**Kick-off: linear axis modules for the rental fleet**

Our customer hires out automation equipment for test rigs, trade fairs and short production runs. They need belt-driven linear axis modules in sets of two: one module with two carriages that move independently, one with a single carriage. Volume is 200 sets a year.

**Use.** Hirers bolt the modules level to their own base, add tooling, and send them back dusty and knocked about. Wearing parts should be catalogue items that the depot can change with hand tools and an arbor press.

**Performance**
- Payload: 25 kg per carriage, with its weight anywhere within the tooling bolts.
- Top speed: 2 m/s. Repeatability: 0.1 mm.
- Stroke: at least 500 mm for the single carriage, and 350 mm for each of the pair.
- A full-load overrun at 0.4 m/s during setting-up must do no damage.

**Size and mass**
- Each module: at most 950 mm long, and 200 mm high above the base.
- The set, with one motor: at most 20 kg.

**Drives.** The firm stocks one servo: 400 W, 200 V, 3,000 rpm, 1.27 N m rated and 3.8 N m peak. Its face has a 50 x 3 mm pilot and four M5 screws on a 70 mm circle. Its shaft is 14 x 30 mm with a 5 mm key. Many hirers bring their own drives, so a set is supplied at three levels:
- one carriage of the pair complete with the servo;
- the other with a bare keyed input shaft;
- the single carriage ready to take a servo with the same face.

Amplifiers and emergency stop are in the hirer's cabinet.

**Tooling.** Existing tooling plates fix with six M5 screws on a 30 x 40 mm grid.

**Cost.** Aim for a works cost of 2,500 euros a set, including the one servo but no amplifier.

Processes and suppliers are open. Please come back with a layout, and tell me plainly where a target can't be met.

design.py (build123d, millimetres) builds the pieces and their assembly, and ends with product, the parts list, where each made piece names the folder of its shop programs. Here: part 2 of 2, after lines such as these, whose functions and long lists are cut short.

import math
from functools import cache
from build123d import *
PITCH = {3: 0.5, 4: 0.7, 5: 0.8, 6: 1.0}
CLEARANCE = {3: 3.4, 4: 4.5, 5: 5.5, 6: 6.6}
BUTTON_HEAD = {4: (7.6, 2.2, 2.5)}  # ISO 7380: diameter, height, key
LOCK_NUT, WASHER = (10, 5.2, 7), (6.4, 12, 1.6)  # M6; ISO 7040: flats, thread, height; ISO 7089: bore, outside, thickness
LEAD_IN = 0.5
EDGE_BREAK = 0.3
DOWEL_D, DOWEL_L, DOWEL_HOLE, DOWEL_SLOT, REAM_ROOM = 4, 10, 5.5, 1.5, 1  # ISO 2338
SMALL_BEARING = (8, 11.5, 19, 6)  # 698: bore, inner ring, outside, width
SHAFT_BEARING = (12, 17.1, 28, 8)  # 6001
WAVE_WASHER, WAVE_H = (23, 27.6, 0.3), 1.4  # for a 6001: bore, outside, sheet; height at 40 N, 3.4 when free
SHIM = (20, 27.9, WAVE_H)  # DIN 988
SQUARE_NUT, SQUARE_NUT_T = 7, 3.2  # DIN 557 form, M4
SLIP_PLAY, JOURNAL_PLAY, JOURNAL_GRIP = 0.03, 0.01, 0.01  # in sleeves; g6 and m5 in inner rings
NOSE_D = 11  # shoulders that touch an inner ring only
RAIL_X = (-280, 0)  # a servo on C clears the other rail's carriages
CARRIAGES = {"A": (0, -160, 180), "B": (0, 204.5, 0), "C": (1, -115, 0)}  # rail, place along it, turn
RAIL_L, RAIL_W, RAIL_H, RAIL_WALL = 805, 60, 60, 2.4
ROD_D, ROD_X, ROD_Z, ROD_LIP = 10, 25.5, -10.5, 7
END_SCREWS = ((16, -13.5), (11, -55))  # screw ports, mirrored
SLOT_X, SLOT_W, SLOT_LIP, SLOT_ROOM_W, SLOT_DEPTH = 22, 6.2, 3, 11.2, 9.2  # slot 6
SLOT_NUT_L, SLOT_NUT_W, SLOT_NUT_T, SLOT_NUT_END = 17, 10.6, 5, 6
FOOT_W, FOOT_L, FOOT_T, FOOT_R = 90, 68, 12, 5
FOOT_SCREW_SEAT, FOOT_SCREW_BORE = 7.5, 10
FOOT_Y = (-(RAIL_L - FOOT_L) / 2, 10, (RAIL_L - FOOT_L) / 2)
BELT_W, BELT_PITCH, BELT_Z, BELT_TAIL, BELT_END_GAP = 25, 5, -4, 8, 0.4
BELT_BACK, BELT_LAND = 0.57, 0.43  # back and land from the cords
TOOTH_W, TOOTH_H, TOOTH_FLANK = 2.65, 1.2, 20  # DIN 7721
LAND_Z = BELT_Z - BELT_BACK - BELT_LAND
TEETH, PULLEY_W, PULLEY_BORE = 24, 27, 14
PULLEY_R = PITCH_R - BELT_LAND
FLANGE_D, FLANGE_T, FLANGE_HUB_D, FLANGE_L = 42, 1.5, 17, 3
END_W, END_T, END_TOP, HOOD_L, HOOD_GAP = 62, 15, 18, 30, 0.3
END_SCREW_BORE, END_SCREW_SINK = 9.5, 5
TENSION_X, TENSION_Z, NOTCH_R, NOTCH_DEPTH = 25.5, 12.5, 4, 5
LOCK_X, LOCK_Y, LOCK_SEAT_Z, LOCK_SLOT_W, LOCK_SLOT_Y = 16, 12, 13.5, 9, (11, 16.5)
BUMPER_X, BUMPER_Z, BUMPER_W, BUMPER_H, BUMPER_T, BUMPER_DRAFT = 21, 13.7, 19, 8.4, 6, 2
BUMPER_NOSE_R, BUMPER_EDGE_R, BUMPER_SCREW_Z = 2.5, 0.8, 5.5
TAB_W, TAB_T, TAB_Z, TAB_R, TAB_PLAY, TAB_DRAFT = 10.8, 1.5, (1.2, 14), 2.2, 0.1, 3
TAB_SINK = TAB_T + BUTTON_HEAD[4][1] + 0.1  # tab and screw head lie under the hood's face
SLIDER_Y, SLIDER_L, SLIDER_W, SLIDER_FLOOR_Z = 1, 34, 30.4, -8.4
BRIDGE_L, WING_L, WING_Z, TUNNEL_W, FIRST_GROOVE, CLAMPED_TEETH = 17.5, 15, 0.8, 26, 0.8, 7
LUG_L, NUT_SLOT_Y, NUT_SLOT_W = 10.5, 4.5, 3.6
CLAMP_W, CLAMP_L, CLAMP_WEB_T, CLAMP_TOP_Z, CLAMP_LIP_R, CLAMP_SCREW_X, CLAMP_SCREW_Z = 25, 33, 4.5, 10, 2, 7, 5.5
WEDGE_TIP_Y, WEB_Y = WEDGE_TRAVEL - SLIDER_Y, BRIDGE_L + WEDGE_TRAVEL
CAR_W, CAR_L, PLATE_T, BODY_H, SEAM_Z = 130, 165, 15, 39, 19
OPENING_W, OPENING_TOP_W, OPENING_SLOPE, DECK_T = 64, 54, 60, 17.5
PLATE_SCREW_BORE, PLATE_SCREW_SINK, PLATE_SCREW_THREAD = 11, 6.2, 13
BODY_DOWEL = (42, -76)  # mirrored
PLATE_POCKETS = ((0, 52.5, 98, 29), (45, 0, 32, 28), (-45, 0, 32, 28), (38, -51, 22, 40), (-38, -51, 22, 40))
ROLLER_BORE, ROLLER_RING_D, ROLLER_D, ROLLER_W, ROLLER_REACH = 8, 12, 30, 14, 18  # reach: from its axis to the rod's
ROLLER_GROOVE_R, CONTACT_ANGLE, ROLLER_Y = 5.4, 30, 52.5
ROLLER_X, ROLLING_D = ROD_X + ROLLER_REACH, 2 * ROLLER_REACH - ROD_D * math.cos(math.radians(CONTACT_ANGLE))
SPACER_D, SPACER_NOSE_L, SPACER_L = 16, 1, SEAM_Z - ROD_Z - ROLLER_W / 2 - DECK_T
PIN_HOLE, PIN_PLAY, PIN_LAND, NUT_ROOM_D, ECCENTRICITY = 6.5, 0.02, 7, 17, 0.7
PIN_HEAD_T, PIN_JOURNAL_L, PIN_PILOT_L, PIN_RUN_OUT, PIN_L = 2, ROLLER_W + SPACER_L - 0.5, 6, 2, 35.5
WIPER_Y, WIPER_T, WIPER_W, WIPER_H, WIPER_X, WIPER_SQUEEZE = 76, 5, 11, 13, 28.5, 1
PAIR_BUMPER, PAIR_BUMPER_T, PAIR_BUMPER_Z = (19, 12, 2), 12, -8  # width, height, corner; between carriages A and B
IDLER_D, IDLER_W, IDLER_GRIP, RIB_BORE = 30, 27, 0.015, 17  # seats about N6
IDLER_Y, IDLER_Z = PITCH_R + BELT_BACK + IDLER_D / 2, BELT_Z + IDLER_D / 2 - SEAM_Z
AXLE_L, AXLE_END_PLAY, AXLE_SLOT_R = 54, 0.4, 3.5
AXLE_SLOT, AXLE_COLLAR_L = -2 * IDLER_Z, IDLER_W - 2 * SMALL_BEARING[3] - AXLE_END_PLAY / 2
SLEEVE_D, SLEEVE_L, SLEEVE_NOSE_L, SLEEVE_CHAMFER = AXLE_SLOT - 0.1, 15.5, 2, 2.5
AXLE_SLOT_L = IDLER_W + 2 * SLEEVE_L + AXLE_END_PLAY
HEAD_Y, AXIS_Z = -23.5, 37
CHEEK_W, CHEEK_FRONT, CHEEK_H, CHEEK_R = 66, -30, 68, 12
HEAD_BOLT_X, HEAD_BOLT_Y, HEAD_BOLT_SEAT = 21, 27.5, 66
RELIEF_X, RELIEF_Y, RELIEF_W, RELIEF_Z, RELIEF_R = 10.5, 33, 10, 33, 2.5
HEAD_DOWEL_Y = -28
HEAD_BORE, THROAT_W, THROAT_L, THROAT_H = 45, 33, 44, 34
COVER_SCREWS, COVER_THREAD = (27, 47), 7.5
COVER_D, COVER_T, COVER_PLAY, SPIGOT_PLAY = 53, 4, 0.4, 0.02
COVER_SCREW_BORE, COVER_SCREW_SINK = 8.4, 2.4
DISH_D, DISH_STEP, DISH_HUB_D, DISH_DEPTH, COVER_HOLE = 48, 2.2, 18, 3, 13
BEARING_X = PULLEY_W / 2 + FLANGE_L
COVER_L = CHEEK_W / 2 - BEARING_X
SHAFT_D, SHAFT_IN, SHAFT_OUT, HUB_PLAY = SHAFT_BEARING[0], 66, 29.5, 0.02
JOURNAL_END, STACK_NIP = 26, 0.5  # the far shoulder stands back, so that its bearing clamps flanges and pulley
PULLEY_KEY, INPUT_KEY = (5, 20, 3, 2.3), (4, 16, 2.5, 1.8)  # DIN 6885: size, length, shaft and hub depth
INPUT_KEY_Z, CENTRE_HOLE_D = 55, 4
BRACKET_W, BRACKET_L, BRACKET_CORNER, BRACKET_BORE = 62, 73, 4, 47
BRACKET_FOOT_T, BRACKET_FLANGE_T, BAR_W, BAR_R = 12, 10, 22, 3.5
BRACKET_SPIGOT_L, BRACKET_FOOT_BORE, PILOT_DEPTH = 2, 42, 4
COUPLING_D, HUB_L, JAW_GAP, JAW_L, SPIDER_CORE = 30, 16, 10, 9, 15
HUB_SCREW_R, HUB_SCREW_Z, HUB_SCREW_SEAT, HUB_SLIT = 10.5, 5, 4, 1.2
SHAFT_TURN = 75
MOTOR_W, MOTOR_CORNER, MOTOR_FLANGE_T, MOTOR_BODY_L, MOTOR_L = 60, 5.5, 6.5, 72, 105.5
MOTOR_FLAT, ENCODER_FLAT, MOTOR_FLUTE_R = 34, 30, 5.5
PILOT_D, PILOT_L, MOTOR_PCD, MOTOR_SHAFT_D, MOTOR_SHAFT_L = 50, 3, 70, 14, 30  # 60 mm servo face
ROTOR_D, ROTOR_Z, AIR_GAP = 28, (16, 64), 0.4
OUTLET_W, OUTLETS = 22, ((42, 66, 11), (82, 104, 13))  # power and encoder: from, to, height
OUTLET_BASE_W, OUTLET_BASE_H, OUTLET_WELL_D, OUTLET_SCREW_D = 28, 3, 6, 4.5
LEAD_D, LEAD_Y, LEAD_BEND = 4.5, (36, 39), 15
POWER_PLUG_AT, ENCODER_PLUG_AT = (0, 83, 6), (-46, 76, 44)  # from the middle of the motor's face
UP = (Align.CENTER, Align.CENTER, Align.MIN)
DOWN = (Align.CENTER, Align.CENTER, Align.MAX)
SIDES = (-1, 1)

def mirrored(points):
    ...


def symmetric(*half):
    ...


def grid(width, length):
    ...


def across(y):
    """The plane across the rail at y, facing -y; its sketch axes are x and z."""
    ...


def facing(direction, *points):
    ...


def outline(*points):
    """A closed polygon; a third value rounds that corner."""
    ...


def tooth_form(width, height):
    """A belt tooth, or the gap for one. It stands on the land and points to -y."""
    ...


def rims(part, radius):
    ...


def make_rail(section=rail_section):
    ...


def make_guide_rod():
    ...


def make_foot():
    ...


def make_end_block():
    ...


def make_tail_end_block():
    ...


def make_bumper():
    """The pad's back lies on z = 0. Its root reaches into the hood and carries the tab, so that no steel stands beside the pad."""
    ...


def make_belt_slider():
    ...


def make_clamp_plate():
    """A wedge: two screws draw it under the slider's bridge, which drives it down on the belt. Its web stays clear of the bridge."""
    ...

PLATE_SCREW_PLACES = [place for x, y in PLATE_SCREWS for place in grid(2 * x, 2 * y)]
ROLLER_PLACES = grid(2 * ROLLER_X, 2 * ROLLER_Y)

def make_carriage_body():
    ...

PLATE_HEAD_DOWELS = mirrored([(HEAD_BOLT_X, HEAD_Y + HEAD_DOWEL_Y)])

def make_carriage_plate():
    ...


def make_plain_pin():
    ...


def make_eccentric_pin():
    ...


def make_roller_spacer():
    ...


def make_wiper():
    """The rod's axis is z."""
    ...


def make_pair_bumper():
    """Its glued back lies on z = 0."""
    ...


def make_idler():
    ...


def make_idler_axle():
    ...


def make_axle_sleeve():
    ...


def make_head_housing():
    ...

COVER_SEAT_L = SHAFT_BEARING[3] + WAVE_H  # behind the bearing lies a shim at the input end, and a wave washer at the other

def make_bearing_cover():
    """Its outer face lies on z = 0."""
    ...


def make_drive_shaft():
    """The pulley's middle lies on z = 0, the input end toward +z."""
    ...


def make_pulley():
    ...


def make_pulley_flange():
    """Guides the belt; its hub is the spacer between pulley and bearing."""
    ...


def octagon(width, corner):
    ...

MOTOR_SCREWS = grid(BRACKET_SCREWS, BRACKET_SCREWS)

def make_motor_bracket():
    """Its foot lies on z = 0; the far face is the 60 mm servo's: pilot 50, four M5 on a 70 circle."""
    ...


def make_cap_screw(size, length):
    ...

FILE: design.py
def make_button_screw(size, length):
    head, height, key = BUTTON_HEAD[size]
    with BuildPart() as screw:
        with BuildSketch(Plane.XZ):
            with BuildLine():
                side = Polyline((0.65 * key, height), (0, height), (0, -length), (0.4 * size, -length), (size / 2, size / 10 - length),
                                (size / 2, 0), (head / 2, 0), (head / 2, 0.15 * height))
                RadiusArc(side @ 0, side @ 1, head / 2)
            make_face()
        revolve(axis=Axis.Z)
        with BuildSketch(Plane.XY.offset(height)):
            RegularPolygon(key / 2, 6, major_radius=False)
        extrude(amount=-0.7 * height, mode=Mode.SUBTRACT)
    return screw.part


def make_lock_nut():
    flats, thread, height = LOCK_NUT
    with BuildPart() as nut:
        with BuildSketch():
            RegularPolygon(flats / 2, 6, major_radius=False)
        extrude(amount=thread)
        with Locations((0, 0, thread)):  # crown with the nylon ring
            Cone(0.47 * flats, 0.4 * flats, height - thread, align=UP)
        Hole(6 / 2)
    return nut.part


def make_wave_washer():
    """Three waves, at its working height."""
    bore, outside, sheet = WAVE_WASHER
    wave, turns = (WAVE_H - sheet) / 2, [math.radians(turn) for turn in range(0, 360, 10)]
    edges = [Edge.make_spline([(d / 2 * math.cos(a), d / 2 * math.sin(a), wave + wave * math.cos(3 * a)) for a in turns], periodic=True)
             for d in (bore, outside)]
    with BuildPart() as washer:
        extrude(Face.make_surface_from_curves(*edges), amount=sheet, dir=(0, 0, 1))
    return washer.part


def make_roller():
    """The track roller's grooved outer ring, with its two rows of balls and its seals; the rod's middle lies on z = 0."""
    spread, contact = ROLLER_GROOVE_R - ROD_D / 2, math.radians(CONTACT_ANGLE)
    with BuildPart() as roller:
        add(make_outer_ring(ROLLER_BORE, ROLLER_RING_D, ROLLER_D, ROLLER_W).moved(Pos(0, 0, -ROLLER_W / 2)))
        with BuildSketch(Plane.XZ):
            for flank, mode in zip(SIDES, (Mode.ADD, Mode.INTERSECT)):
                with Locations((ROLLER_REACH + spread * math.cos(contact), flank * spread * math.sin(contact))):
                    Circle(ROLLER_GROOVE_R, mode=mode)
        revolve(axis=Axis.Z, mode=Mode.SUBTRACT)
    return roller.part


def make_roller_ring():
    with BuildPart() as ring:
        Cylinder(ROLLER_RING_D / 2, ROLLER_W)
        Hole(ROLLER_BORE / 2)
        chamfer(rims(ring, ROLLER_BORE / 2), LEAD_IN)
    return ring.part


def make_ring(bore, outside, width):
    with BuildPart() as ring:
        Cylinder(outside / 2, width, align=UP)
        Hole(bore / 2)
    return ring.part


def make_inner_ring(bore, shoulder, outside, width):
    return make_ring(bore, shoulder, width)


def make_outer_ring(bore, shoulder, outside, width):
    """With the balls and the seals, which lie just under the ring's faces."""
    land = outside - (shoulder - bore)
    with BuildPart() as ring:
        Cylinder(outside / 2, width, align=UP)
        chamfer(rims(ring, outside / 2), EDGE_BREAK)
        Hole(shoulder / 2 + 0.1)
        with Locations((0, 0, 0), (0, 0, width)):
            Cylinder(land / 2, 2 * EDGE_BREAK, mode=Mode.SUBTRACT)
    return ring.part


def make_tension_nut():
    with BuildPart() as nut:
        Box(SQUARE_NUT, SQUARE_NUT, SQUARE_NUT_T, align=UP)
        Hole(4 / 2)
    return nut.part


def make_slot_nut():
    half = SLOT_NUT_W / 2
    with BuildPart() as nut:
        with BuildSketch(Plane.YZ.offset(-SLOT_NUT_END)):
            add(outline(*symmetric((3.5, -SLOT_NUT_T), (half, -3.2), (half, 0), (2.95, 0), (2.95, 0.9))))
        extrude(amount=SLOT_NUT_L)
        with Locations((8.9, 0, -4.7)):  # sprung ball
            Sphere(1.5)
        Hole(5 / 2)
    return nut.part


def make_dowel():
    with BuildPart() as dowel:
        Cylinder(DOWEL_D / 2, DOWEL_L, align=UP)
        chamfer(rims(dowel, DOWEL_D / 2), DOWEL_D / 10)
    return dowel.part


def make_key(size, length, *_):
    with BuildPart() as key:
        with BuildSketch():
            SlotOverall(length, size)
        extrude(amount=size)
    return key.part


def make_belt():
    """The run that lies in the rail, its back on z = 0."""
    start, end = -RAIL_L / 2 - END_T - BELT_TAIL, RAIL_L / 2 - BELT_END_GAP
    body, last = BELT_BACK + BELT_LAND, RAIL_L / 2 - SLIDER_Y - FIRST_GROOVE
    pitch = 2 * last / round(2 * last / BELT_PITCH)  # stretched between its anchors
    with BuildPart() as belt:
        with BuildSketch(Plane.YZ):
            with Locations(*[(last - k * pitch, -body) for k in range(int((last - start) / pitch) + 1)]):
                add(tooth_form(TOOTH_W, TOOTH_H))
            add(outline((start, -body), (end, -body), (end, 0), (start, 0)))
        extrude(amount=BELT_W / 2, both=True)
    return belt.part


def make_belt_loop():
    """The stretch of the same belt that a carriage lifts round its idlers and pulley; the pulley's axis is x."""
    drop, body = PLATE_T + AXIS_Z - IDLER_Z, BELT_BACK + BELT_LAND
    upright = int(drop / BELT_PITCH)
    on_idler = [math.degrees(((upright + k) * BELT_PITCH - drop) / (IDLER_D / 2 + BELT_BACK)) for k in (1, 2)]
    with BuildPart() as loop:
        with BuildSketch(Plane.YZ):
            with BuildLine():
                for pulley, idler in ((PULLEY_R, IDLER_D / 2 + body), (PULLEY_R + body, IDLER_D / 2)):
                    CenterArc((0, 0), pulley, 0, 90)
                    Line((pulley, 0), (pulley, -drop))
                    CenterArc((IDLER_Y, -drop), idler, 180, 90)
                Line((0, PULLEY_R), (0, PULLEY_R + body))
                Line((IDLER_Y, -drop - IDLER_D / 2), (IDLER_Y, -drop - IDLER_D / 2 - body))
            make_face()
            with Locations(*[Rot(0, 0, -k * 360 / TEETH) * Pos(0, PULLEY_R) for k in range(TEETH // 4)],
                           *[Pos(PULLEY_R, -k * BELT_PITCH) * Rot(0, 0, -90) for k in range(upright + 1)],
                           *[Pos(IDLER_Y, -drop) * Rot(0, 0, turn - 90) * Pos(0, -IDLER_D / 2 - body) for turn in on_idler]):
                add(tooth_form(TOOTH_W, TOOTH_H))
            with Locations((0, -drop - IDLER_D / 2 + 0.1)):  # it runs out into the straight run
                Rectangle(CAR_L, CAR_L, align=(Align.MIN, Align.MIN), mode=Mode.INTERSECT)
            mirror(about=Plane.YZ)
        extrude(amount=BELT_W / 2, both=True)
    return loop.part


def sectors(count, span, start):
    """Wedges round the coupling's axis."""
    with BuildSketch() as sketch:
        with PolarLocations(0, count, start_angle=start):
            reach = COUPLING_D * math.tan(math.radians(span / 2))
            add(outline((0, 0), (COUPLING_D, -reach), (COUPLING_D, reach)))
        Circle(COUPLING_D / 2, mode=Mode.INTERSECT)
        Circle(SPIDER_CORE / 2, mode=Mode.SUBTRACT)
    return sketch.sketch


def make_coupling_hub(bore, key):
    """Its outer end lies on z = 0, the keyway toward +x and the slit toward -x."""
    with BuildPart() as hub:
        Cylinder(COUPLING_D / 2, HUB_L, align=UP)
        extrude(sectors(3, 30, 30).moved(Pos(0, 0, HUB_L)), amount=JAW_L)
        Hole(bore / 2)
        Box(bore / 2 + key[3], key[0], HUB_L, align=(Align.MIN, Align.CENTER, Align.MIN), mode=Mode.SUBTRACT)
        Box(COUPLING_D, HUB_SLIT, HUB_L, align=(Align.MAX, Align.CENTER, Align.MIN), mode=Mode.SUBTRACT)
        with facing((0, -1, 0), (-HUB_SCREW_R, -HUB_SCREW_SEAT, HUB_SCREW_Z)):
            Cylinder(3, COUPLING_D, align=UP, mode=Mode.SUBTRACT)
            Cylinder(CLEARANCE[3] / 2, HUB_SCREW_SEAT, align=DOWN, mode=Mode.SUBTRACT)
            Hole(3 / 2)
    return hub.part


def make_coupling_spider():
    with BuildPart() as spider:
        with BuildSketch():
            Circle(SPIDER_CORE / 2)
            add(sectors(6, 30, 0))
        extrude(amount=JAW_L - JAW_GAP / 2, both=True)
    return spider.part


def make_servo_motor():
    """Its mounting face lies on z = 0 and the lead outlets face +y."""
    with BuildPart() as motor:
        for flat, length in ((MOTOR_FLAT, MOTOR_BODY_L), (ENCODER_FLAT, MOTOR_L)):  # stator frame and encoder cap
            with BuildSketch():
                add(outline(*[(*corner, 3) for corner in octagon(MOTOR_W, (MOTOR_W - flat) / 2)]))
                with Locations(*MOTOR_SCREWS):
                    Circle(MOTOR_FLUTE_R, mode=Mode.SUBTRACT)
            extrude(amount=length)
        with BuildSketch():
            add(outline(*octagon(MOTOR_W, MOTOR_CORNER)))
            with Locations(*MOTOR_SCREWS):
                Circle(CLEARANCE[5] / 2, mode=Mode.SUBTRACT)
        extrude(amount=MOTOR_FLANGE_T)
        Cylinder((PILOT_D - HUB_PLAY) / 2, PILOT_L, align=DOWN)
        for start, end, height in OUTLETS:
            with BuildSketch(across(MOTOR_W / 2)):
                add(outline(*symmetric((OUTLET_W / 2 - 4, start), (OUTLET_W / 2, start + 4), (OUTLET_W / 2, end - 4), (OUTLET_W / 2 - 4, end))))
            extrude(amount=-height)
            with BuildSketch(across(MOTOR_W / 2)):  # each outlet stands on a gasket plate
                with Locations((0, (start + end) / 2)):
                    RectangleRounded(OUTLET_BASE_W, end - start, 2)
            extrude(amount=-OUTLET_BASE_H)
            with facing((0, 1, 0), *[(side * OUTLET_WELL_D, MOTOR_W / 2 + height / 2, end - 9) for side in SIDES]):  # its two screws, in wells
                Cylinder(OUTLET_WELL_D / 2, height, align=UP, mode=Mode.SUBTRACT)
                Cylinder(OUTLET_SCREW_D / 2, OUTLET_SCREW_D / 2, align=UP)
        with Locations((0, 0, -PILOT_L)):
            Cylinder(MOTOR_SHAFT_D / 2 + 0.05, MOTOR_BODY_L + PILOT_L + AIR_GAP, align=UP, mode=Mode.SUBTRACT)
        with Locations((0, 0, sum(ROTOR_Z) / 2)):
            Cylinder(ROTOR_D / 2 + AIR_GAP, ROTOR_Z[1] - ROTOR_Z[0] + 2 * AIR_GAP, mode=Mode.SUBTRACT)
    return motor.part


def make_servo_rotor():
    size, length, depth, _ = PULLEY_KEY
    with BuildPart() as rotor:
        with Locations((0, 0, -MOTOR_SHAFT_L)):
            Cylinder(MOTOR_SHAFT_D / 2, MOTOR_SHAFT_L + MOTOR_BODY_L, align=UP)
        chamfer(rims(rotor, MOTOR_SHAFT_D / 2), LEAD_IN)
        with Locations((0, 0, sum(ROTOR_Z) / 2)):
            Cylinder(ROTOR_D / 2, ROTOR_Z[1] - ROTOR_Z[0])
        with BuildSketch(Plane.YZ.offset(MOTOR_SHAFT_D / 2 - depth)):
            with Locations((0, 2 + length / 2 - MOTOR_SHAFT_L)):
                SlotOverall(length, size, rotation=90)
        extrude(amount=size)
    return rotor.part


def make_power_plug():
    """The lead enters at z = 0; four contacts and a latch."""
    with BuildPart() as plug:
        Box(12, 9, 11, align=UP)
        Box(9, 8, 22, align=UP)
        with Locations((0, 4.5, 2)):
            Box(3, 2, 14, align=UP)
        with Locations((0, 0, 22)), GridLocations(4, 4, 2, 2):
            Cylinder(1.3, 8, align=DOWN, mode=Mode.SUBTRACT)
    return plug.part


def make_encoder_plug():
    """The lead enters at z = 0; a hood, six contacts and a latch."""
    with BuildPart() as plug:
        with BuildSketch(Plane.XZ):
            add(outline(*symmetric((4, 0), (4, 6), (8, 14), (8, 32), (6, 32), (6, 48))))
        extrude(amount=5, both=True)
        with Locations((9, 0, 20)):
            Box(2, 4, 18, align=UP)
        with Locations((0, 0, 48)), GridLocations(3.5, 4, 3, 2):
            Cylinder(1.2, 8, align=DOWN, mode=Mode.SUBTRACT)
    return plug.part


# ================================================================ assembly
if __name__ == "__main__":
    INWARD, OUTWARD, FLIP = Rot(-90, 0, 0), Rot(90, 0, 0), Rot(180, 0, 0)
    rails = [Pos(x, 0, FOOT_T + RAIL_H) for x in RAIL_X]
    feet = [Pos(x, y, 0) for x in RAIL_X for y in FOOT_Y]
    ends = [rail * Rot(0, 0, turn) * Pos(0, -RAIL_L / 2, 0) for rail in rails for turn in (0, 180)]
    anchors = [end * Pos(0, SLIDER_Y, 0) for end in ends]
    cars = [rails[rail] * Pos(0, y, SEAM_Z) * Rot(0, 0, turn) for rail, y, turn in CARRIAGES.values()]
    rollers = [car * Pos(x, y + ECCENTRICITY * (x > 0), ROD_Z - SEAM_Z) for car in cars for x, y in ROLLER_PLACES]
    idlers = [car * Pos(0, HEAD_Y + side * IDLER_Y, IDLER_Z) * Rot(0, 90, 0) for car in cars for side in SIDES]
    heads = [car * Pos(0, HEAD_Y, PLATE_T) for car in cars]
    axes = [Pos((head * Pos(0, 0, AXIS_Z)).position) * Rot(0, -90, 0) for head in heads]
    shafts = [axis * Rot(0, 0, SHAFT_TURN) for axis in axes]
    both_ends = (Location(), FLIP)
    covers = [axis * end * Pos(0, 0, CHEEK_W / 2) for axis in axes for end in both_ends]
    brackets = [axis * Pos(0, 0, CHEEK_W / 2) for axis in axes[::2]]
    coupling = shafts[0] * Pos(0, 0, SHAFT_IN + JAW_GAP / 2)
    hubs = [coupling * end * Pos(0, 0, -JAW_GAP / 2 - HUB_L) for end in both_ends]
    motor = brackets[0] * Pos(0, 0, BRACKET_L)
    pin_seats = [car * Pos(x, y, PIN_LAND - DECK_T) for car in cars for x, y in ROLLER_PLACES]
    idler_bearings = [idler * end * Pos(0, 0, IDLER_W / 2 - SMALL_BEARING[3]) for idler in idlers for end in both_ends]
    shaft_bearings = [axis * end * Pos(0, 0, BEARING_X) for axis in axes for end in both_ends]

    CAP_SCREWS = {"Foot screw": (5, 12), "End screw": (5, 25), "Tension screw": (4, 25), "Lock screw": (5, 10),
                  "Plate screw": (6, 20), "Head bolt": (6, 75), "Head screw": (5, 40), "Bracket screw": (4, 18), "Hub screw": (3, 12),
                  "Motor screw": (5, 16)}
    BUTTON_SCREWS = {"Clamp screw": (4, 16), "Bumper screw": (4, 6), "Cover screw": (4, 8)}
    LOCKED = {name: f"{name}, thread lock" for name in ("Cover screw", "Bumper screw", "Clamp screw", "Motor screw")}
    screws = {name: make_cap_screw(*size) for name, size in CAP_SCREWS.items()}
    screws |= {name: make_button_screw(*size) for name, size in BUTTON_SCREWS.items()}

    def copies(piece, frames, places=((0, 0, 0),), turn=Location()):
        """The piece at each of the places in each of the frames."""
        return [frame * Pos(*place) * turn * piece for frame in frames for place in places]

    def pair(x, y, z):
        return [(-x, y, z), (x, y, z)]

    def level(points, z):
        return [(x, y, z) for x, y in points]

    assembly = Compound(children=[
        *copies(make_rail(), rails),  # Rail
        *copies(make_guide_rod(), rails, pair(ROD_X, 0, ROD_Z), INWARD),  # Guide rod
        *copies(make_foot(), feet),  # Foot
        *copies(make_slot_nut(), feet, pair(SLOT_X, 0, FOOT_T + SLOT_LIP), Rot(0, 0, 90) * FLIP),  # Slot nut
        *copies(screws["Foot screw"], feet, pair(SLOT_X, 0, FOOT_SCREW_SEAT), FLIP),  # Foot screw
        *copies(make_tail_end_block(), ends[::2]),  # Tail end block
        *copies(make_end_block(), ends[1::2]),  # End block
        *copies(screws["End screw"], ends, [(x, END_SCREW_SINK - END_T, z) for x, z in mirrored(END_SCREWS)], OUTWARD),  # End screw
        *copies(make_belt_slider(), anchors),  # Belt slider
        *copies(make_tension_nut(), anchors, pair(TENSION_X, NUT_SLOT_Y, TENSION_Z), INWARD),  # Tension nut
        *copies(screws["Tension screw"], ends, pair(TENSION_X, NOTCH_DEPTH - END_T, TENSION_Z), OUTWARD),  # Tension screw
        *copies(screws["Lock screw"], ends, pair(LOCK_X, LOCK_Y, LOCK_SEAT_Z)),  # Lock screw
        *copies(make_clamp_plate(), anchors),  # Clamp plate
        *copies(screws["Clamp screw"], anchors, pair(CLAMP_SCREW_X, WEB_Y + CLAMP_WEB_T, CLAMP_SCREW_Z), INWARD),  # Clamp screw, thread lock
        *copies(make_bumper(), ends, pair(BUMPER_X, HOOD_L, BUMPER_Z), INWARD * Rot(0, 0, 180)),  # Bumper
        *copies(screws["Bumper screw"], ends, pair(BUMPER_X, HOOD_L - TAB_SINK + TAB_T, BUMPER_SCREW_Z), INWARD),  # Bumper screw, thread lock
        *copies(make_belt(), rails, [(0, 0, BELT_Z)]),  # Belt
        *copies(make_belt_loop(), heads, [(0, 0, AXIS_Z)]),  # Belt loop
        *copies(make_carriage_body(), cars),  # Carriage body
        *copies(make_plain_pin(), cars, level(ROLLER_PLACES[:2], ROD_Z - SEAM_Z - ROLLER_W / 2)),  # Plain pin
        *copies(make_eccentric_pin(), cars, level(ROLLER_PLACES[2:], ROD_Z - SEAM_Z - ROLLER_W / 2), Pos(0, ECCENTRICITY)),  # Eccentric pin
        *copies(make_roller_spacer(), rollers, [(0, 0, ROLLER_W / 2)]),  # Roller spacer
        *copies(make_roller(), rollers),  # Roller
        *copies(make_roller_ring(), rollers),  # Roller inner ring
        *copies(make_ring(*WASHER), pin_seats),  # Pin washer
        *copies(make_lock_nut(), pin_seats, [(0, 0, WASHER[2])]),  # Pin nut
        *copies(make_wiper(), [car * Rot(0, 0, turn) for car in cars for turn in (0, 180)],
                [(ROD_X, side * WIPER_Y, ROD_Z - SEAM_Z) for side in SIDES], OUTWARD),  # Wiper
        *copies(make_pair_bumper(), cars[:1], pair(BUMPER_X, -CAR_L / 2, PAIR_BUMPER_Z), OUTWARD),  # Pair bumper
        *copies(make_idler(), idlers),  # Idler
        *copies(make_idler_axle(), idlers),  # Idler axle
        *copies(make_inner_ring(*SMALL_BEARING), idler_bearings),  # Idler bearing inner
        *copies(make_outer_ring(*SMALL_BEARING), idler_bearings),  # Idler bearing outer
        *copies(make_axle_sleeve(), idler_bearings, [(0, 0, SMALL_BEARING[3])]),  # Axle sleeve
        *copies(make_dowel(), cars, pair(*BODY_DOWEL, -DOWEL_HOLE)),  # Body dowel
        *copies(make_carriage_plate(), cars),  # Carriage plate
        *copies(screws["Plate screw"], cars, level(PLATE_SCREW_PLACES, PLATE_T - PLATE_SCREW_SINK)),  # Plate screw
        *copies(make_dowel(), heads, pair(HEAD_BOLT_X, HEAD_DOWEL_Y, -DOWEL_HOLE)),  # Head dowel
        *copies(make_head_housing(), heads),  # Head housing
        *copies(screws["Head bolt"], heads, pair(HEAD_BOLT_X, HEAD_BOLT_Y, HEAD_BOLT_SEAT)),  # Head bolt
        *copies(screws["Head screw"], heads, pair(RELIEF_X, RELIEF_Y, RELIEF_Z)),  # Head screw
        *copies(make_drive_shaft(), shafts),  # Drive shaft
        *copies(make_key(*PULLEY_KEY), shafts, [(PULLEY_BORE / 2 - PULLEY_KEY[2], 0, 0)], Rot(0, 90, 0)),  # Pulley key
        *copies(make_key(*INPUT_KEY), shafts, [(SHAFT_D / 2 - INPUT_KEY[2], 0, INPUT_KEY_Z)], Rot(0, 90, 0)),  # Input key
        *copies(make_pulley(), shafts),  # Pulley
        *copies(make_pulley_flange(), shaft_bearings, [(0, 0, -FLANGE_L)]),  # Pulley flange
        *copies(make_inner_ring(*SHAFT_BEARING), shaft_bearings),  # Shaft bearing inner
        *copies(make_outer_ring(*SHAFT_BEARING), shaft_bearings),  # Shaft bearing outer
        *copies(make_ring(*SHIM), shaft_bearings[::2], [(0, 0, SHAFT_BEARING[3])]),  # Shaft shim
        *copies(make_wave_washer(), shaft_bearings[1::2], [(0, 0, SHAFT_BEARING[3])]),  # Wave washer
        *copies(make_bearing_cover(), covers),  # Bearing cover
        *copies(screws["Cover screw"], covers, level(grid(*COVER_SCREWS[::-1]), -COVER_SCREW_SINK)),  # Cover screw, thread lock
        *copies(make_motor_bracket(), brackets),  # Motor bracket
        *copies(screws["Bracket screw"], brackets, level(MOTOR_SCREWS, BRACKET_FOOT_T)),  # Bracket screw
        hubs[0] * make_coupling_hub(SHAFT_D, INPUT_KEY),  # Coupling shaft hub-1
        coupling * make_coupling_spider(),  # Coupling spider-1
        hubs[1] * make_coupling_hub(MOTOR_SHAFT_D, PULLEY_KEY),  # Coupling motor hub-1
        *copies(screws["Hub screw"], hubs, [(-HUB_SCREW_R, -HUB_SCREW_SEAT, HUB_SCREW_Z)], OUTWARD),  # Hub screw
        motor * make_servo_motor(),  # Servo motor-1
        motor * Rot(0, 0, SHAFT_TURN) * make_servo_rotor(),  # Servo rotor-1
        *copies(screws["Motor screw"], [motor], level(MOTOR_SCREWS, MOTOR_FLANGE_T)),  # Motor screw, thread lock
        motor * Pos(POWER_PLUG_AT) * INWARD * make_power_plug(),  # Power plug-1
        motor * Pos(ENCODER_PLUG_AT) * INWARD * make_encoder_plug(),  # Encoder plug-1
    ])

    # ------------------------------------------------------------ names, points and directions
    def of(name, index, count=1):
        """The names of the index-th set of count copies."""
        return [f"{LOCKED.get(name, name)}-{index * count + k + 1}" for k in range(count)]

    def one(name, index):
        return of(name, index)[0]

    def point(frame, *place):
        return list((frame * Pos(*place)).position)

    def way(frame, *direction):
        return [round(v, 6) for v in (frame * Pos(*direction)).position - frame.position]

    def put(names, direction=None, travel=30):
        return {"put": names, "from": direction, "travel": travel} if direction else {"put": names}

    def bearing(kind, index):
        return [one(f"{kind} bearing inner", index), one(f"{kind} bearing outer", index)]

    ABOVE, BELOW, ALONG, LEFT, RIGHT = [0, 0, 1], [0, 0, -1], [0, 1, 0], [-1, 0, 0], [1, 0, 0]
    bodies, joints, joins, couples, order = {"frame": []}, [], [], [], []
    free_wheels = {}  # their carriage, and degrees a millimetre

    def stroke(seconds, *places):
        move = {f"carriage {letter}": place for letter, place in zip(CARRIAGES, places)}
        return {"move": move | {wheel: round(move[car] * rate) for wheel, (car, rate) in free_wheels.items()}, "seconds": seconds}

    # ------------------------------------------------------------ rails
    for r in range(len(rails)):
        # The rods are laid into their open seats from the sides, and the rail's lips are rolled shut on them.
        joins += [[rod, one("Rail", r), "crimp"] for rod in of("Guide rod", r, 2)]
        order += [put(of("Rail", r), ABOVE, 80), *[put([rod], side, 20) for rod, side in zip(of("Guide rod", r, 2), (LEFT, RIGHT))]]
        order += [put(of("Slot nut", 3 * r + k, 2), ALONG, RAIL_L / 2 - y + 20) for k, y in enumerate(FOOT_Y)]
        order += [put(of("Foot", r, 3), BELOW), put(of("Foot screw", r, 6), BELOW)]

    # ------------------------------------------------------------ carriages
    REACH = RAIL_L / 2 - HOOD_L - BUMPER_T - CAR_L / 2  # of a carriage's middle, each way
    Y_A, Y_B, Y_C = (y for _, y, _ in CARRIAGES.values())
    travel = {"A": {"range": [-REACH - Y_A, REACH - CAR_L - PAIR_BUMPER_T - Y_A], "after": {"carriage B": REACH - Y_B}},
              "B": {"range": [CAR_L + PAIR_BUMPER_T - REACH - Y_B, REACH - Y_B], "after": {"carriage A": -REACH - Y_A}},
              "C": {"range": [-REACH - Y_C, REACH - Y_C]}}
    ON_CARRIAGE = {"Carriage body": 1, "Carriage plate": 1, "Head housing": 1, "Belt loop": 1, "Plain pin": 2, "Eccentric pin": 2,
                   "Roller spacer": 4, "Roller inner ring": 4, "Pin washer": 4, "Pin nut": 4, "Wiper": 4, "Shaft shim": 1, "Wave washer": 1,
                   "Idler axle": 2, "Idler bearing inner": 4, "Axle sleeve": 4, "Body dowel": 2, "Plate screw": 8, "Head dowel": 2,
                   "Head bolt": 2, "Head screw": 2, "Shaft bearing outer": 2, "Bearing cover": 2, "Cover screw": 8}
    ON_SHAFT = {"Drive shaft": 1, "Pulley": 1, "Pulley key": 1, "Input key": 1, "Pulley flange": 2, "Shaft bearing inner": 2}

    for c, (letter, (r, y, turn)) in enumerate(CARRIAGES.items()):
        car, shaft = f"carriage {letter}", f"shaft {letter}"
        bodies[car] = [copy for name, count in ON_CARRIAGE.items() for copy in of(name, c, count)]
        bodies[shaft] = [copy for name, count in ON_SHAFT.items() for copy in of(name, c, count)]
        joints += [{"name": car, "type": "slide", "on": "frame", "moves": car, "at": point(cars[c], 0, 0, ROD_Z - SEAM_Z), "axis": ALONG, **travel[letter]},
                   {"name": shaft, "type": "hinge", "on": car, "moves": shaft, "at": list(axes[c].position), "axis": [1, 0, 0]}]
        couples.append({"follows": shaft, "drive": car, "ratio": 360 / (TEETH * BELT_PITCH),
                        "between": [one("Pulley", c), one("Belt", r)], "belt": one("Belt loop", c)})

        body_steps = [put(of("Carriage body", c))]
        for k, pin in enumerate(of("Plain pin", c, 2) + of("Eccentric pin", c, 2), 4 * c):
            name, right = f"roller {k + 1}", rollers[k].position.X > RAIL_X[r]
            bodies[name] = of("Roller", k)
            joints.append({"name": name, "type": "hinge", "on": car, "moves": name, "at": list(rollers[k].position), "axis": ABOVE})
            free_wheels[name] = car, SIDES[right] * 360 / (math.pi * ROLLING_D)
            order.append({"group": name, "steps": [
                put([pin]), put(of("Roller", k) + of("Roller inner ring", k), ABOVE, 40), put(of("Roller spacer", k), ABOVE)]})
            body_steps.append(put([f"@{name}"], BELOW, 45))
        body_steps += [put(of("Pin washer", c, 4), ABOVE), put(of("Pin nut", c, 4), ABOVE), put(of("Wiper", c, 4), BELOW), put(of("Body dowel", c, 2), ABOVE)]
        joins += [[wiper, one("Carriage body", c), "glue"] for wiper in of("Wiper", c, 4)]
        # On the rail, with the plate still off, a key turns each eccentric pin from above until the play is gone, and holds it while its nut is tightened.
        order += [{"group": car, "steps": body_steps}, put([f"@{car}"], ALONG, RAIL_L / 2 - y + CAR_L)]

    # ------------------------------------------------------------ ends and belts
    for e, end in enumerate(ends):
        block = one("End block" if e % 2 else "Tail end block", e // 2)
        order += [put(of("Belt slider", e), ABOVE), put(of("Tension nut", e, 2), ABOVE), put([block], ABOVE, 90),
                  put(of("End screw", e, 4) + of("Tension screw", e, 2), way(end, 0, -1, 0), 40)]
    # The belt is pushed along the channel, and a slack loop of it is lifted through each carriage's open window.
    order += [{"put": [stretch], "in_place": "threaded"} for stretch in of("Belt", 0, len(rails)) + of("Belt loop", 0, len(cars))]

    # ------------------------------------------------------------ idlers beside each loop, plate and head over it, pulley through it
    for c, letter in enumerate(CARRIAGES):
        car, shaft = f"carriage {letter}", f"shaft {letter}"
        for k in (2 * c, 2 * c + 1):
            name, sides = f"idler {k + 1}", [way(idlers[k], 0, 0, 1), way(idlers[k], 0, 0, -1)]
            bodies[name] = of("Idler", k) + of("Idler bearing outer", k, 2)
            joints.append({"name": name, "type": "hinge", "on": car, "moves": name, "at": list(idlers[k].position), "axis": [1, 0, 0]})
            free_wheels[name] = car, -360 / (math.pi * IDLER_D)
            joins += [[ring, one("Idler", k), "press"] for ring in of("Idler bearing outer", k, 2)]
            order += [{"group": name, "steps": [
                put(of("Idler", k)), put(bearing("Idler", 2 * k), sides[0]), put(of("Idler axle", k), sides[1], 50),
                put(bearing("Idler", 2 * k + 1), sides[1]), *[put(of("Axle sleeve", 2 * k + n), sides[n]) for n in (0, 1)]]},
                put([f"@{name}"], ABOVE, 100)]
        joins += [[part, one("Drive shaft", c), "press"] for part in of("Shaft bearing inner", c, 2) + of("Pulley key", c) + of("Input key", c)]
        order += [
            put(of("Carriage plate", c), ABOVE, 80), put(of("Plate screw", c, 8), ABOVE), put(of("Head dowel", c, 2), ABOVE),
            put(of("Head housing", c), ABOVE, 70), put(of("Head bolt", c, 2) + of("Head screw", c, 2), ABOVE, 90),
            {"group": shaft, "steps": [
                put(of("Drive shaft", c)), put(of("Pulley key", c), way(shafts[c], 1, 0, 0)), put(of("Pulley", c), LEFT, 90),
                put(of("Pulley flange", 2 * c), LEFT, 60), put(bearing("Shaft", 2 * c), LEFT, 60)]},
            put([f"@{shaft}"], LEFT, 100), put(of("Shaft shim", c), LEFT, 60),
            put(of("Bearing cover", 2 * c), LEFT, 60), put(of("Cover screw", 2 * c, 4), LEFT),
            # The far bearing is pressed on against the shaft's input end.
            put(of("Pulley flange", 2 * c + 1), RIGHT), put(bearing("Shaft", 2 * c + 1), RIGHT), put(of("Wave washer", c), RIGHT),
            put(of("Bearing cover", 2 * c + 1), RIGHT), put(of("Cover screw", 2 * c + 1, 4), RIGHT),
            put(of("Input key", c), way(shafts[c], 1, 0, 0))]

    # ------------------------------------------------------------ the belt's ends are wedged, drawn tight and locked
    for e, end in enumerate(ends):
        inward = way(end, 0, 1, 0)
        order += [put(of("Clamp plate", e), inward, 35), put(of("Clamp screw", e, 2), inward), put(of("Lock screw", e, 2), ABOVE),
                  put(of("Bumper", e, 2), inward), put(of("Bumper screw", e, 2), inward)]
    # Two thicker bumpers are glued to A's end that faces B.
    bodies["carriage A"] += of("Pair bumper", 0, 2)
    joins += [[bumper, one("Carriage body", 0), "glue"] for bumper in of("Pair bumper", 0, 2)]
    order.append(put(of("Pair bumper", 0, 2), ALONG))

    # ------------------------------------------------------------ brackets on A and C; coupling and servo on A
    # Each bracket screw is set in through an open corner, and driven straight through the motor's hole above it.
    # The hub screws go in loose here, and are tightened through the windows once the motor is bolted on
    coupling_parts = ["Coupling shaft hub-1", "Coupling spider-1", "Coupling motor hub-1"]
    order += [put(coupling_parts, LEFT), *[put(of("Hub screw", n), way(hub, 0, -1, 0), 20) for n, hub in enumerate(hubs)]]
    for b, letter in enumerate("AC"):
        bodies[f"carriage {letter}"] += of("Motor bracket", b) + of("Bracket screw", b, 4)
        order.append(put(of("Motor bracket", b), LEFT, 70))
        order += [{"put": of("Bracket screw", b, 4)[n::2], "path": [[-22, 0, 0], [0, 40 * side, 0]]} for n, side in enumerate(SIDES)]
    bodies["carriage A"] += ["Servo motor-1", "Power plug-1", "Encoder plug-1", *of("Motor screw", 0, 4)]
    bodies["shaft A"] += ["Servo rotor-1", *coupling_parts, *of("Hub screw", 0, 2)]
    joins += [["Coupling shaft hub-1", "Drive shaft-1", "clamp"], ["Coupling motor hub-1", "Servo rotor-1", "clamp"]]
    order += [put(["Servo motor-1", "Servo rotor-1", "Power plug-1", "Encoder plug-1"], LEFT, 40), put(of("Motor screw", 0, 4), LEFT, 120)]

    # ------------------------------------------------------------ pieces
    def made(name, material, finish, **more):
        return {name: {"folder": name.lower().replace(" ", "_"), "material": material, "finish": finish, **more}}

    def lead(*route):
        return {"d": LEAD_D, "finish": "black rubber", "through": [["carriage A", point(motor, *place), heading] for place, heading in route]}

    def nut_thread(size, start, end):
        return [{"male": False, "d": size, "pitch": PITCH[size], "from": [0, 0, start], "to": [0, 0, end]}]

    def fits(places, size, position=None):
        return [{"at": list(at), "size": size, "ra": 1.6, **({"position": position} if position else {})} for at in places]

    def faces(places, place):
        return [{"at": list(at), "place": place} for at in places]

    def drawing(*features):
        return {"general": "ISO 2768-mK", "features": [feature for group in features for feature in group]}

    def dowel_fits(places, z):
        return fits(level(places, z), "H7", 0.06)

    ALLOY, STEEL = "aluminium 6061-T6", "free-cutting steel 11SMnPb30"
    BLACK, RED = "#1d1d1f anodised aluminium", "#b81414 anodised aluminium"
    BELT = {"bought": "timing belt T5, 5 mm pitch, 25 wide, open, polyurethane with steel cords", "material": "TPU", "finish": "black rubber"}
    ROLLER = {"bought": "track roller SG25 2RS, 8 x 30 x 14, two rows of balls, gothic groove for 10 mm rod, hardened and ground",
              "material": "bearing steel 100Cr6", "finish": "bright steel"}
    HUB_THREAD = [{"male": False, "d": 3, "pitch": PITCH[3], "from": [-HUB_SCREW_R, HUB_SLIT / 2, HUB_SCREW_Z], "to": [-HUB_SCREW_R, 10, HUB_SCREW_Z]}]
    COUPLING = "jaw coupling 30 x 42, clamp hubs, bores 12 and 14 with keyways, 7.5 N m"
    SERVO = "AC servo motor 60 mm, 400 W, 200 V, 3000 rpm, 1.27 N m, peak 3.8 N m, with absolute encoder, leads and plugs"

    product = {
        "name": "Omega belt linear axis modules, twin and single carriage",
        "yearly": 200,
        "pieces": {
            **made("Rail", "aluminium 6063-T6", "#c9b49e anodised aluminium", set=True),
            **made("Guide rod", "hardened shaft steel", "chrome"),
            **made("Foot", ALLOY, BLACK),
            **made("End block", "aluminium A356", "black paint"),
            **made("Tail end block", "aluminium A356", "black paint"),
            **made("Belt slider", "alloy steel 42CrMo4", "#b81414 paint"),  # cast and tempered: its thin floor bears the wedge
            **made("Clamp plate", "brass C360", "brass"),
            **made("Bumper", "TPU", "#0a32dc plastic"),
            **made("Pair bumper", "TPU", "#0a32dc plastic"),
            **made("Carriage body", ALLOY, BLACK),
            **made("Carriage plate", ALLOY, BLACK),
            **made("Plain pin", STEEL, "blackened steel"),
            **made("Eccentric pin", STEEL, "blackened steel"),
            **made("Roller spacer", STEEL, "blackened steel"),
            **made("Wiper", "felt", "dark grey felt"),  # soaked in oil for rods and rollers
            **made("Idler", ALLOY, "aluminium"),
            **made("Idler axle", STEEL, "blackened steel"),
            **made("Axle sleeve", ALLOY, "aluminium"),
            **made("Head housing", ALLOY, BLACK),
            **made("Bearing cover", ALLOY, RED),
            **made("Drive shaft", "steel C45", "bright steel"),
            **made("Pulley", ALLOY, "aluminium"),
            **made("Pulley flange", ALLOY, "aluminium"),
            **made("Motor bracket", ALLOY, BLACK),
            **{LOCKED.get(name, name): {"bought": f"{standard} M{size}x{length}", "finish": "stainless steel"}
               for standard, sizes in (("ISO4762", CAP_SCREWS), ("ISO7380", BUTTON_SCREWS))
               for name, (size, length) in sizes.items()},
            **{f"{kind} bearing {ring}": {"bought": f"BEARING {size}"}
               for kind, size in (("Idler", 698), ("Shaft", 6001)) for ring in ("inner", "outer")},
            "Body dowel": {"bought": f"ISO2338 {DOWEL_D}x{DOWEL_L}"},
            "Head dowel": {"bought": f"ISO2338 {DOWEL_D}x{DOWEL_L}"},
            "Roller": {**ROLLER, "grams": 47},
            "Roller inner ring": {**ROLLER, "grams": 7},
            "Pin washer": {"bought": "ISO7089 M6"},
            "Pin nut": {"bought": "ISO7040 M6"},
            "Shaft shim": {"bought": "shim ring 20 x 28 x 1.4, steel, DIN 988", "material": "steel", "finish": "steel", "grams": 3.3},
            "Wave washer": {"bought": "wave spring washer for bearing 6001, 27.6 x 23 x 0.3, 40 N", "material": "spring steel",
                            "finish": "bright steel", "grams": 0.4, "flexible": True},
            "Pulley key": {"bought": "parallel key DIN6885 A 5 x 5 x 20, steel C45", "material": "steel C45", "finish": "bright steel", "grams": 3.7},
            "Input key": {"bought": "parallel key DIN6885 A 4 x 4 x 16, steel C45", "material": "steel C45", "finish": "bright steel", "grams": 1.9},
            "Slot nut": {"bought": "T-slot nut for profile, slot 6, M5, drop-in with ball, steel", "material": "mild steel",
                         "finish": "zinc steel", "grams": 6.4, "threads": nut_thread(5, 0.9, -SLOT_NUT_T)},
            "Tension nut": {"bought": "square nut M4, 7 x 7 x 3.2, steel", "material": "mild steel", "finish": "zinc steel", "grams": 1,
                            "threads": nut_thread(4, 0, SQUARE_NUT_T)},
            # A rail has one belt, cut 1145 long for two carriages and 985 for one; a loop is the stretch that a carriage lifts
            "Belt": {**BELT, "grams": 47},
            "Belt loop": {**BELT, "bought": "lifted stretch of the " + BELT["bought"], "grams": 9},
            "Coupling shaft hub": {"bought": COUPLING, "material": "aluminium", "finish": "aluminium", "grams": 27, "threads": HUB_THREAD},
            "Coupling motor hub": {"bought": COUPLING, "material": "aluminium", "finish": "aluminium", "grams": 25, "threads": HUB_THREAD},
            "Coupling spider": {"bought": COUPLING, "material": "TPU", "finish": "white plastic", "grams": 4},
            "Servo motor": {"bought": SERVO, "material": "aluminium", "finish": "black paint", "grams": 980},
            "Servo rotor": {"bought": SERVO, "material": "steel", "finish": "bright steel", "grams": 300},
            "Power plug": {"bought": SERVO, "material": "PA6", "finish": "black plastic", "grams": 5},
            "Encoder plug": {"bought": SERVO, "material": "PA6", "finish": "black plastic", "grams": 15},
        },
        "bodies": bodies,
        "joins": joins,
        "joints": joints,
        "couples": couples,
        # The bumpers take an overrun of 0.5 m/s at most with the full load: 3.7 J in 2.5 mm, and 3.5 kN on the end block.
        # The thicker ones between A and B are for both moving at 0.4 m/s: 4.7 J.
        # The controller keeps A and B a stopping distance apart, and as far from the ends.
        "stops": [{"joint": f"carriage {letter}", "at": travel[letter]["range"][end], "between": [f"Carriage body-{c}", other]}
                  for letter, c, end, other in (("A", 1, 0, "Bumper-1"), ("A", 2, 1, "Pair bumper-1"), ("B", 2, 0, "Pair bumper-1"),
                                                ("B", 2, 1, "Bumper-3"), ("C", 3, 0, "Bumper-5"), ("C", 3, 1, "Bumper-7"))],
        # 1.27 and 3.8 N m on a pitch radius of 19.1 mm; 1,000 rpm. With 25 kg the peak gives 6 m/s2, and 1.5 m/s within A's stroke.
        # Coupled directly, that load is some 300 times the rotor's inertia and takes soft gains and long ramps; to position it briskly,
        # the buyer sets a 5:1 planetary reducer with the same 60 mm face between bracket and motor.
        "drives": [{"joint": "carriage A", "by": ["Servo motor-1", "Servo rotor-1"], "rated": 66, "peak": 198, "speed": 2000, "brake": False}],
        "tools": [{"on": one("Carriage plate", c), "at": point(car, 0, PLATE_POCKETS[0][1], PLATE_T), "payload_kg": 25} for c, car in enumerate(cars)],
        # Supply: a 400 W servo amplifier in the machine's cabinet, on 230 V AC, with a 40 W braking resistor; it trips on overload.
        # Stop: the stop button makes the amplifier brake at peak torque (0.25 s and 190 mm from 1.5 m/s with 25 kg); a safety relay then
        # takes the torque off. On a trip or mains failure its dynamic-brake relay shorts the windings through the power lead.
        # Limits: the amplifier holds both ends of the stroke as soft limits on the absolute encoder.
        # Motor: three phases of 200 V and earth, 2.8 A rated and 8.4 A peak, by the 4 x 0.34 mm2 lead and its 9 A plug.
        # Encoder: 5 V, 0.2 A and serial data from the amplifier, by the screened lead and its six-way plug.
        "cables": [lead(((0, LEAD_Y[0], OUTLETS[0][0]), RIGHT), ((0, LEAD_Y[0], POWER_PLUG_AT[2] + LEAD_BEND), RIGHT),
                        ((0, LEAD_Y[0] + LEAD_BEND, POWER_PLUG_AT[2]), ALONG), (POWER_PLUG_AT, ALONG)),
                   lead(((-LEAD_D, LEAD_Y[1], OUTLETS[1][0]), [1, 0.3, -0.5]), (ENCODER_PLUG_AT, [0.2, 1, -0.2]))],
        "order": order,
        "show": [stroke(2, -120, -270, 390), stroke(2.5, 230, 75, -160), stroke(1.5, 0, 0, 0)],
        "carries": [{"on": [plate], "newtons": 250} for plate in of("Carriage plate", 0, 3)],
        "tolerances": {
            "Carriage body": drawing(
                dowel_fits(mirrored([BODY_DOWEL]), -DOWEL_HOLE / 2), fits(level(ROLLER_PLACES, PIN_LAND / 2 - DECK_T), "H7", 0.1),
                faces([(IDLER_W - 2, HEAD_Y + side * IDLER_Y, -AXLE_SLOT) for side in SIDES], 0.03),
                faces([(IDLER_W - 2, HEAD_Y + side * IDLER_Y + wall * AXLE_SLOT / 2, IDLER_Z) for side in SIDES for wall in SIDES], 0.03),
                faces([(end * AXLE_SLOT_L / 2, HEAD_Y + side * IDLER_Y, IDLER_Z) for side in SIDES for end in SIDES], 0.05)),
            **{name: drawing(fits([((ROLLER_BORE - JOURNAL_PLAY) / 2, 0, ROLLER_W / 2)], "js7"),
                             fits([((PIN_HOLE - PIN_PLAY) / 2, -offset, PIN_JOURNAL_L + PIN_PILOT_L / 2)], "h7"))
               for name, offset in (("Plain pin", 0), ("Eccentric pin", ECCENTRICITY))},
            "Roller spacer": drawing(fits([(ROLLER_BORE / 2, 0, SPACER_L / 2)], "H7"), faces([(NOSE_D / 2 - 0.5, 0, z) for z in (0, SPACER_L)], 0.02)),
            "Idler": drawing(fits([((SMALL_BEARING[2] - IDLER_GRIP) / 2, 0, side * (IDLER_W - SMALL_BEARING[3]) / 2) for side in SIDES], "js6"),
                             faces([(RIB_BORE / 2 + 0.5, 0, side * (IDLER_W / 2 - SMALL_BEARING[3])) for side in SIDES], 0.05)),
            "Idler axle": drawing(fits([((SMALL_BEARING[0] - JOURNAL_PLAY) / 2, 0, side * (IDLER_W - SMALL_BEARING[3]) / 2) for side in SIDES], "js7"),
                                  fits([((SMALL_BEARING[0] - SLIP_PLAY) / 2, 0, side * (AXLE_L + IDLER_W) / 4) for side in SIDES], "h8"),
                                  faces([(NOSE_D / 2 - 0.5, 0, side * AXLE_COLLAR_L / 2) for side in SIDES], 0.05)),
            "Axle sleeve": drawing(fits([(SMALL_BEARING[0] / 2, 0, SLEEVE_L / 2)], "H7"), fits([(SLEEVE_D / 2, 0, SLEEVE_L / 2)], "h8", 0.03),
                                   faces([(SMALL_BEARING[0] / 2 + 1, 0, z) for z in (0, SLEEVE_L)], 0.03)),
            "Carriage plate": drawing(dowel_fits(mirrored([BODY_DOWEL])[:1], DOWEL_HOLE / 2), dowel_fits(PLATE_HEAD_DOWELS, PLATE_T - DOWEL_HOLE / 2)),
            "Head housing": drawing(dowel_fits([(-HEAD_BOLT_X, HEAD_DOWEL_Y)], DOWEL_HOLE / 2), fits([(0, 0, AXIS_Z + HEAD_BORE / 2)], "H7", 0.1),
                                    faces([(side * (CHEEK_W / 2 - COVER_T), 0, AXIS_Z + (HEAD_BORE + COVER_D) / 4) for side in SIDES], 0.05)),
            "Bearing cover": drawing(fits([(SHAFT_BEARING[2] / 2, 0, COVER_SEAT_L / 2 - COVER_L)], "H7", 0.02),
                                     fits([((HEAD_BORE - SPIGOT_PLAY) / 2, 0, -COVER_L / 2)], "h7"), fits([(DISH_D / 2, 0, -DISH_STEP / 2)], "H7", 0.04),
                                     faces([(SHIM[0] / 2, 0, COVER_SEAT_L - COVER_L)], 0.05)),
            "Drive shaft": drawing(fits([(0, (SHAFT_D + JOURNAL_GRIP) / 2, side * (BEARING_X + SHAFT_BEARING[3] / 2)) for side in SIDES], "js6"),
                                   fits([(0, (PULLEY_BORE - HUB_PLAY) / 2, 0), (0, (SHAFT_D - HUB_PLAY) / 2, INPUT_KEY_Z)], "h6"),
                                   faces([(0, SHAFT_D / 2 + EDGE_BREAK, z) for z in (STACK_NIP - BEARING_X, BEARING_X)], 0.05)),
            "Pulley": drawing(fits([(0, PULLEY_BORE / 2, 0)], "H7"), faces([(0, PULLEY_BORE, side * PULLEY_W / 2) for side in SIDES], 0.05)),
            "Pulley flange": drawing(fits([(PULLEY_BORE / 2, 0, FLANGE_L / 2)], "H8"), faces([(FLANGE_HUB_D / 2 - 0.5, 0, z) for z in (0, FLANGE_L)], 0.03)),
            "Motor bracket": drawing(fits([(PILOT_D / 2, 0, BRACKET_L - PILOT_DEPTH / 2)], "H7", 0.05),
                                     fits([((DISH_D - SPIGOT_PLAY) / 2, 0, -BRACKET_SPIGOT_L / 2)], "h7"))},
        "stands": False,
        "mounted": of("Foot", 0, 6),
        "spec": {"grams": 18000,
                 "loads": [{"on": "Belt slider-1", "newtons": 850, "way": ALONG,  # just over the most that the belt may pull
                            "at": point(anchors[0], 0, SLIDER_L / 2, LAND_Z)}],
                 "volts": 200, "watts": 400, "mates": [["Motor bracket-2", f"PCD {MOTOR_PCD}"]]},
    }
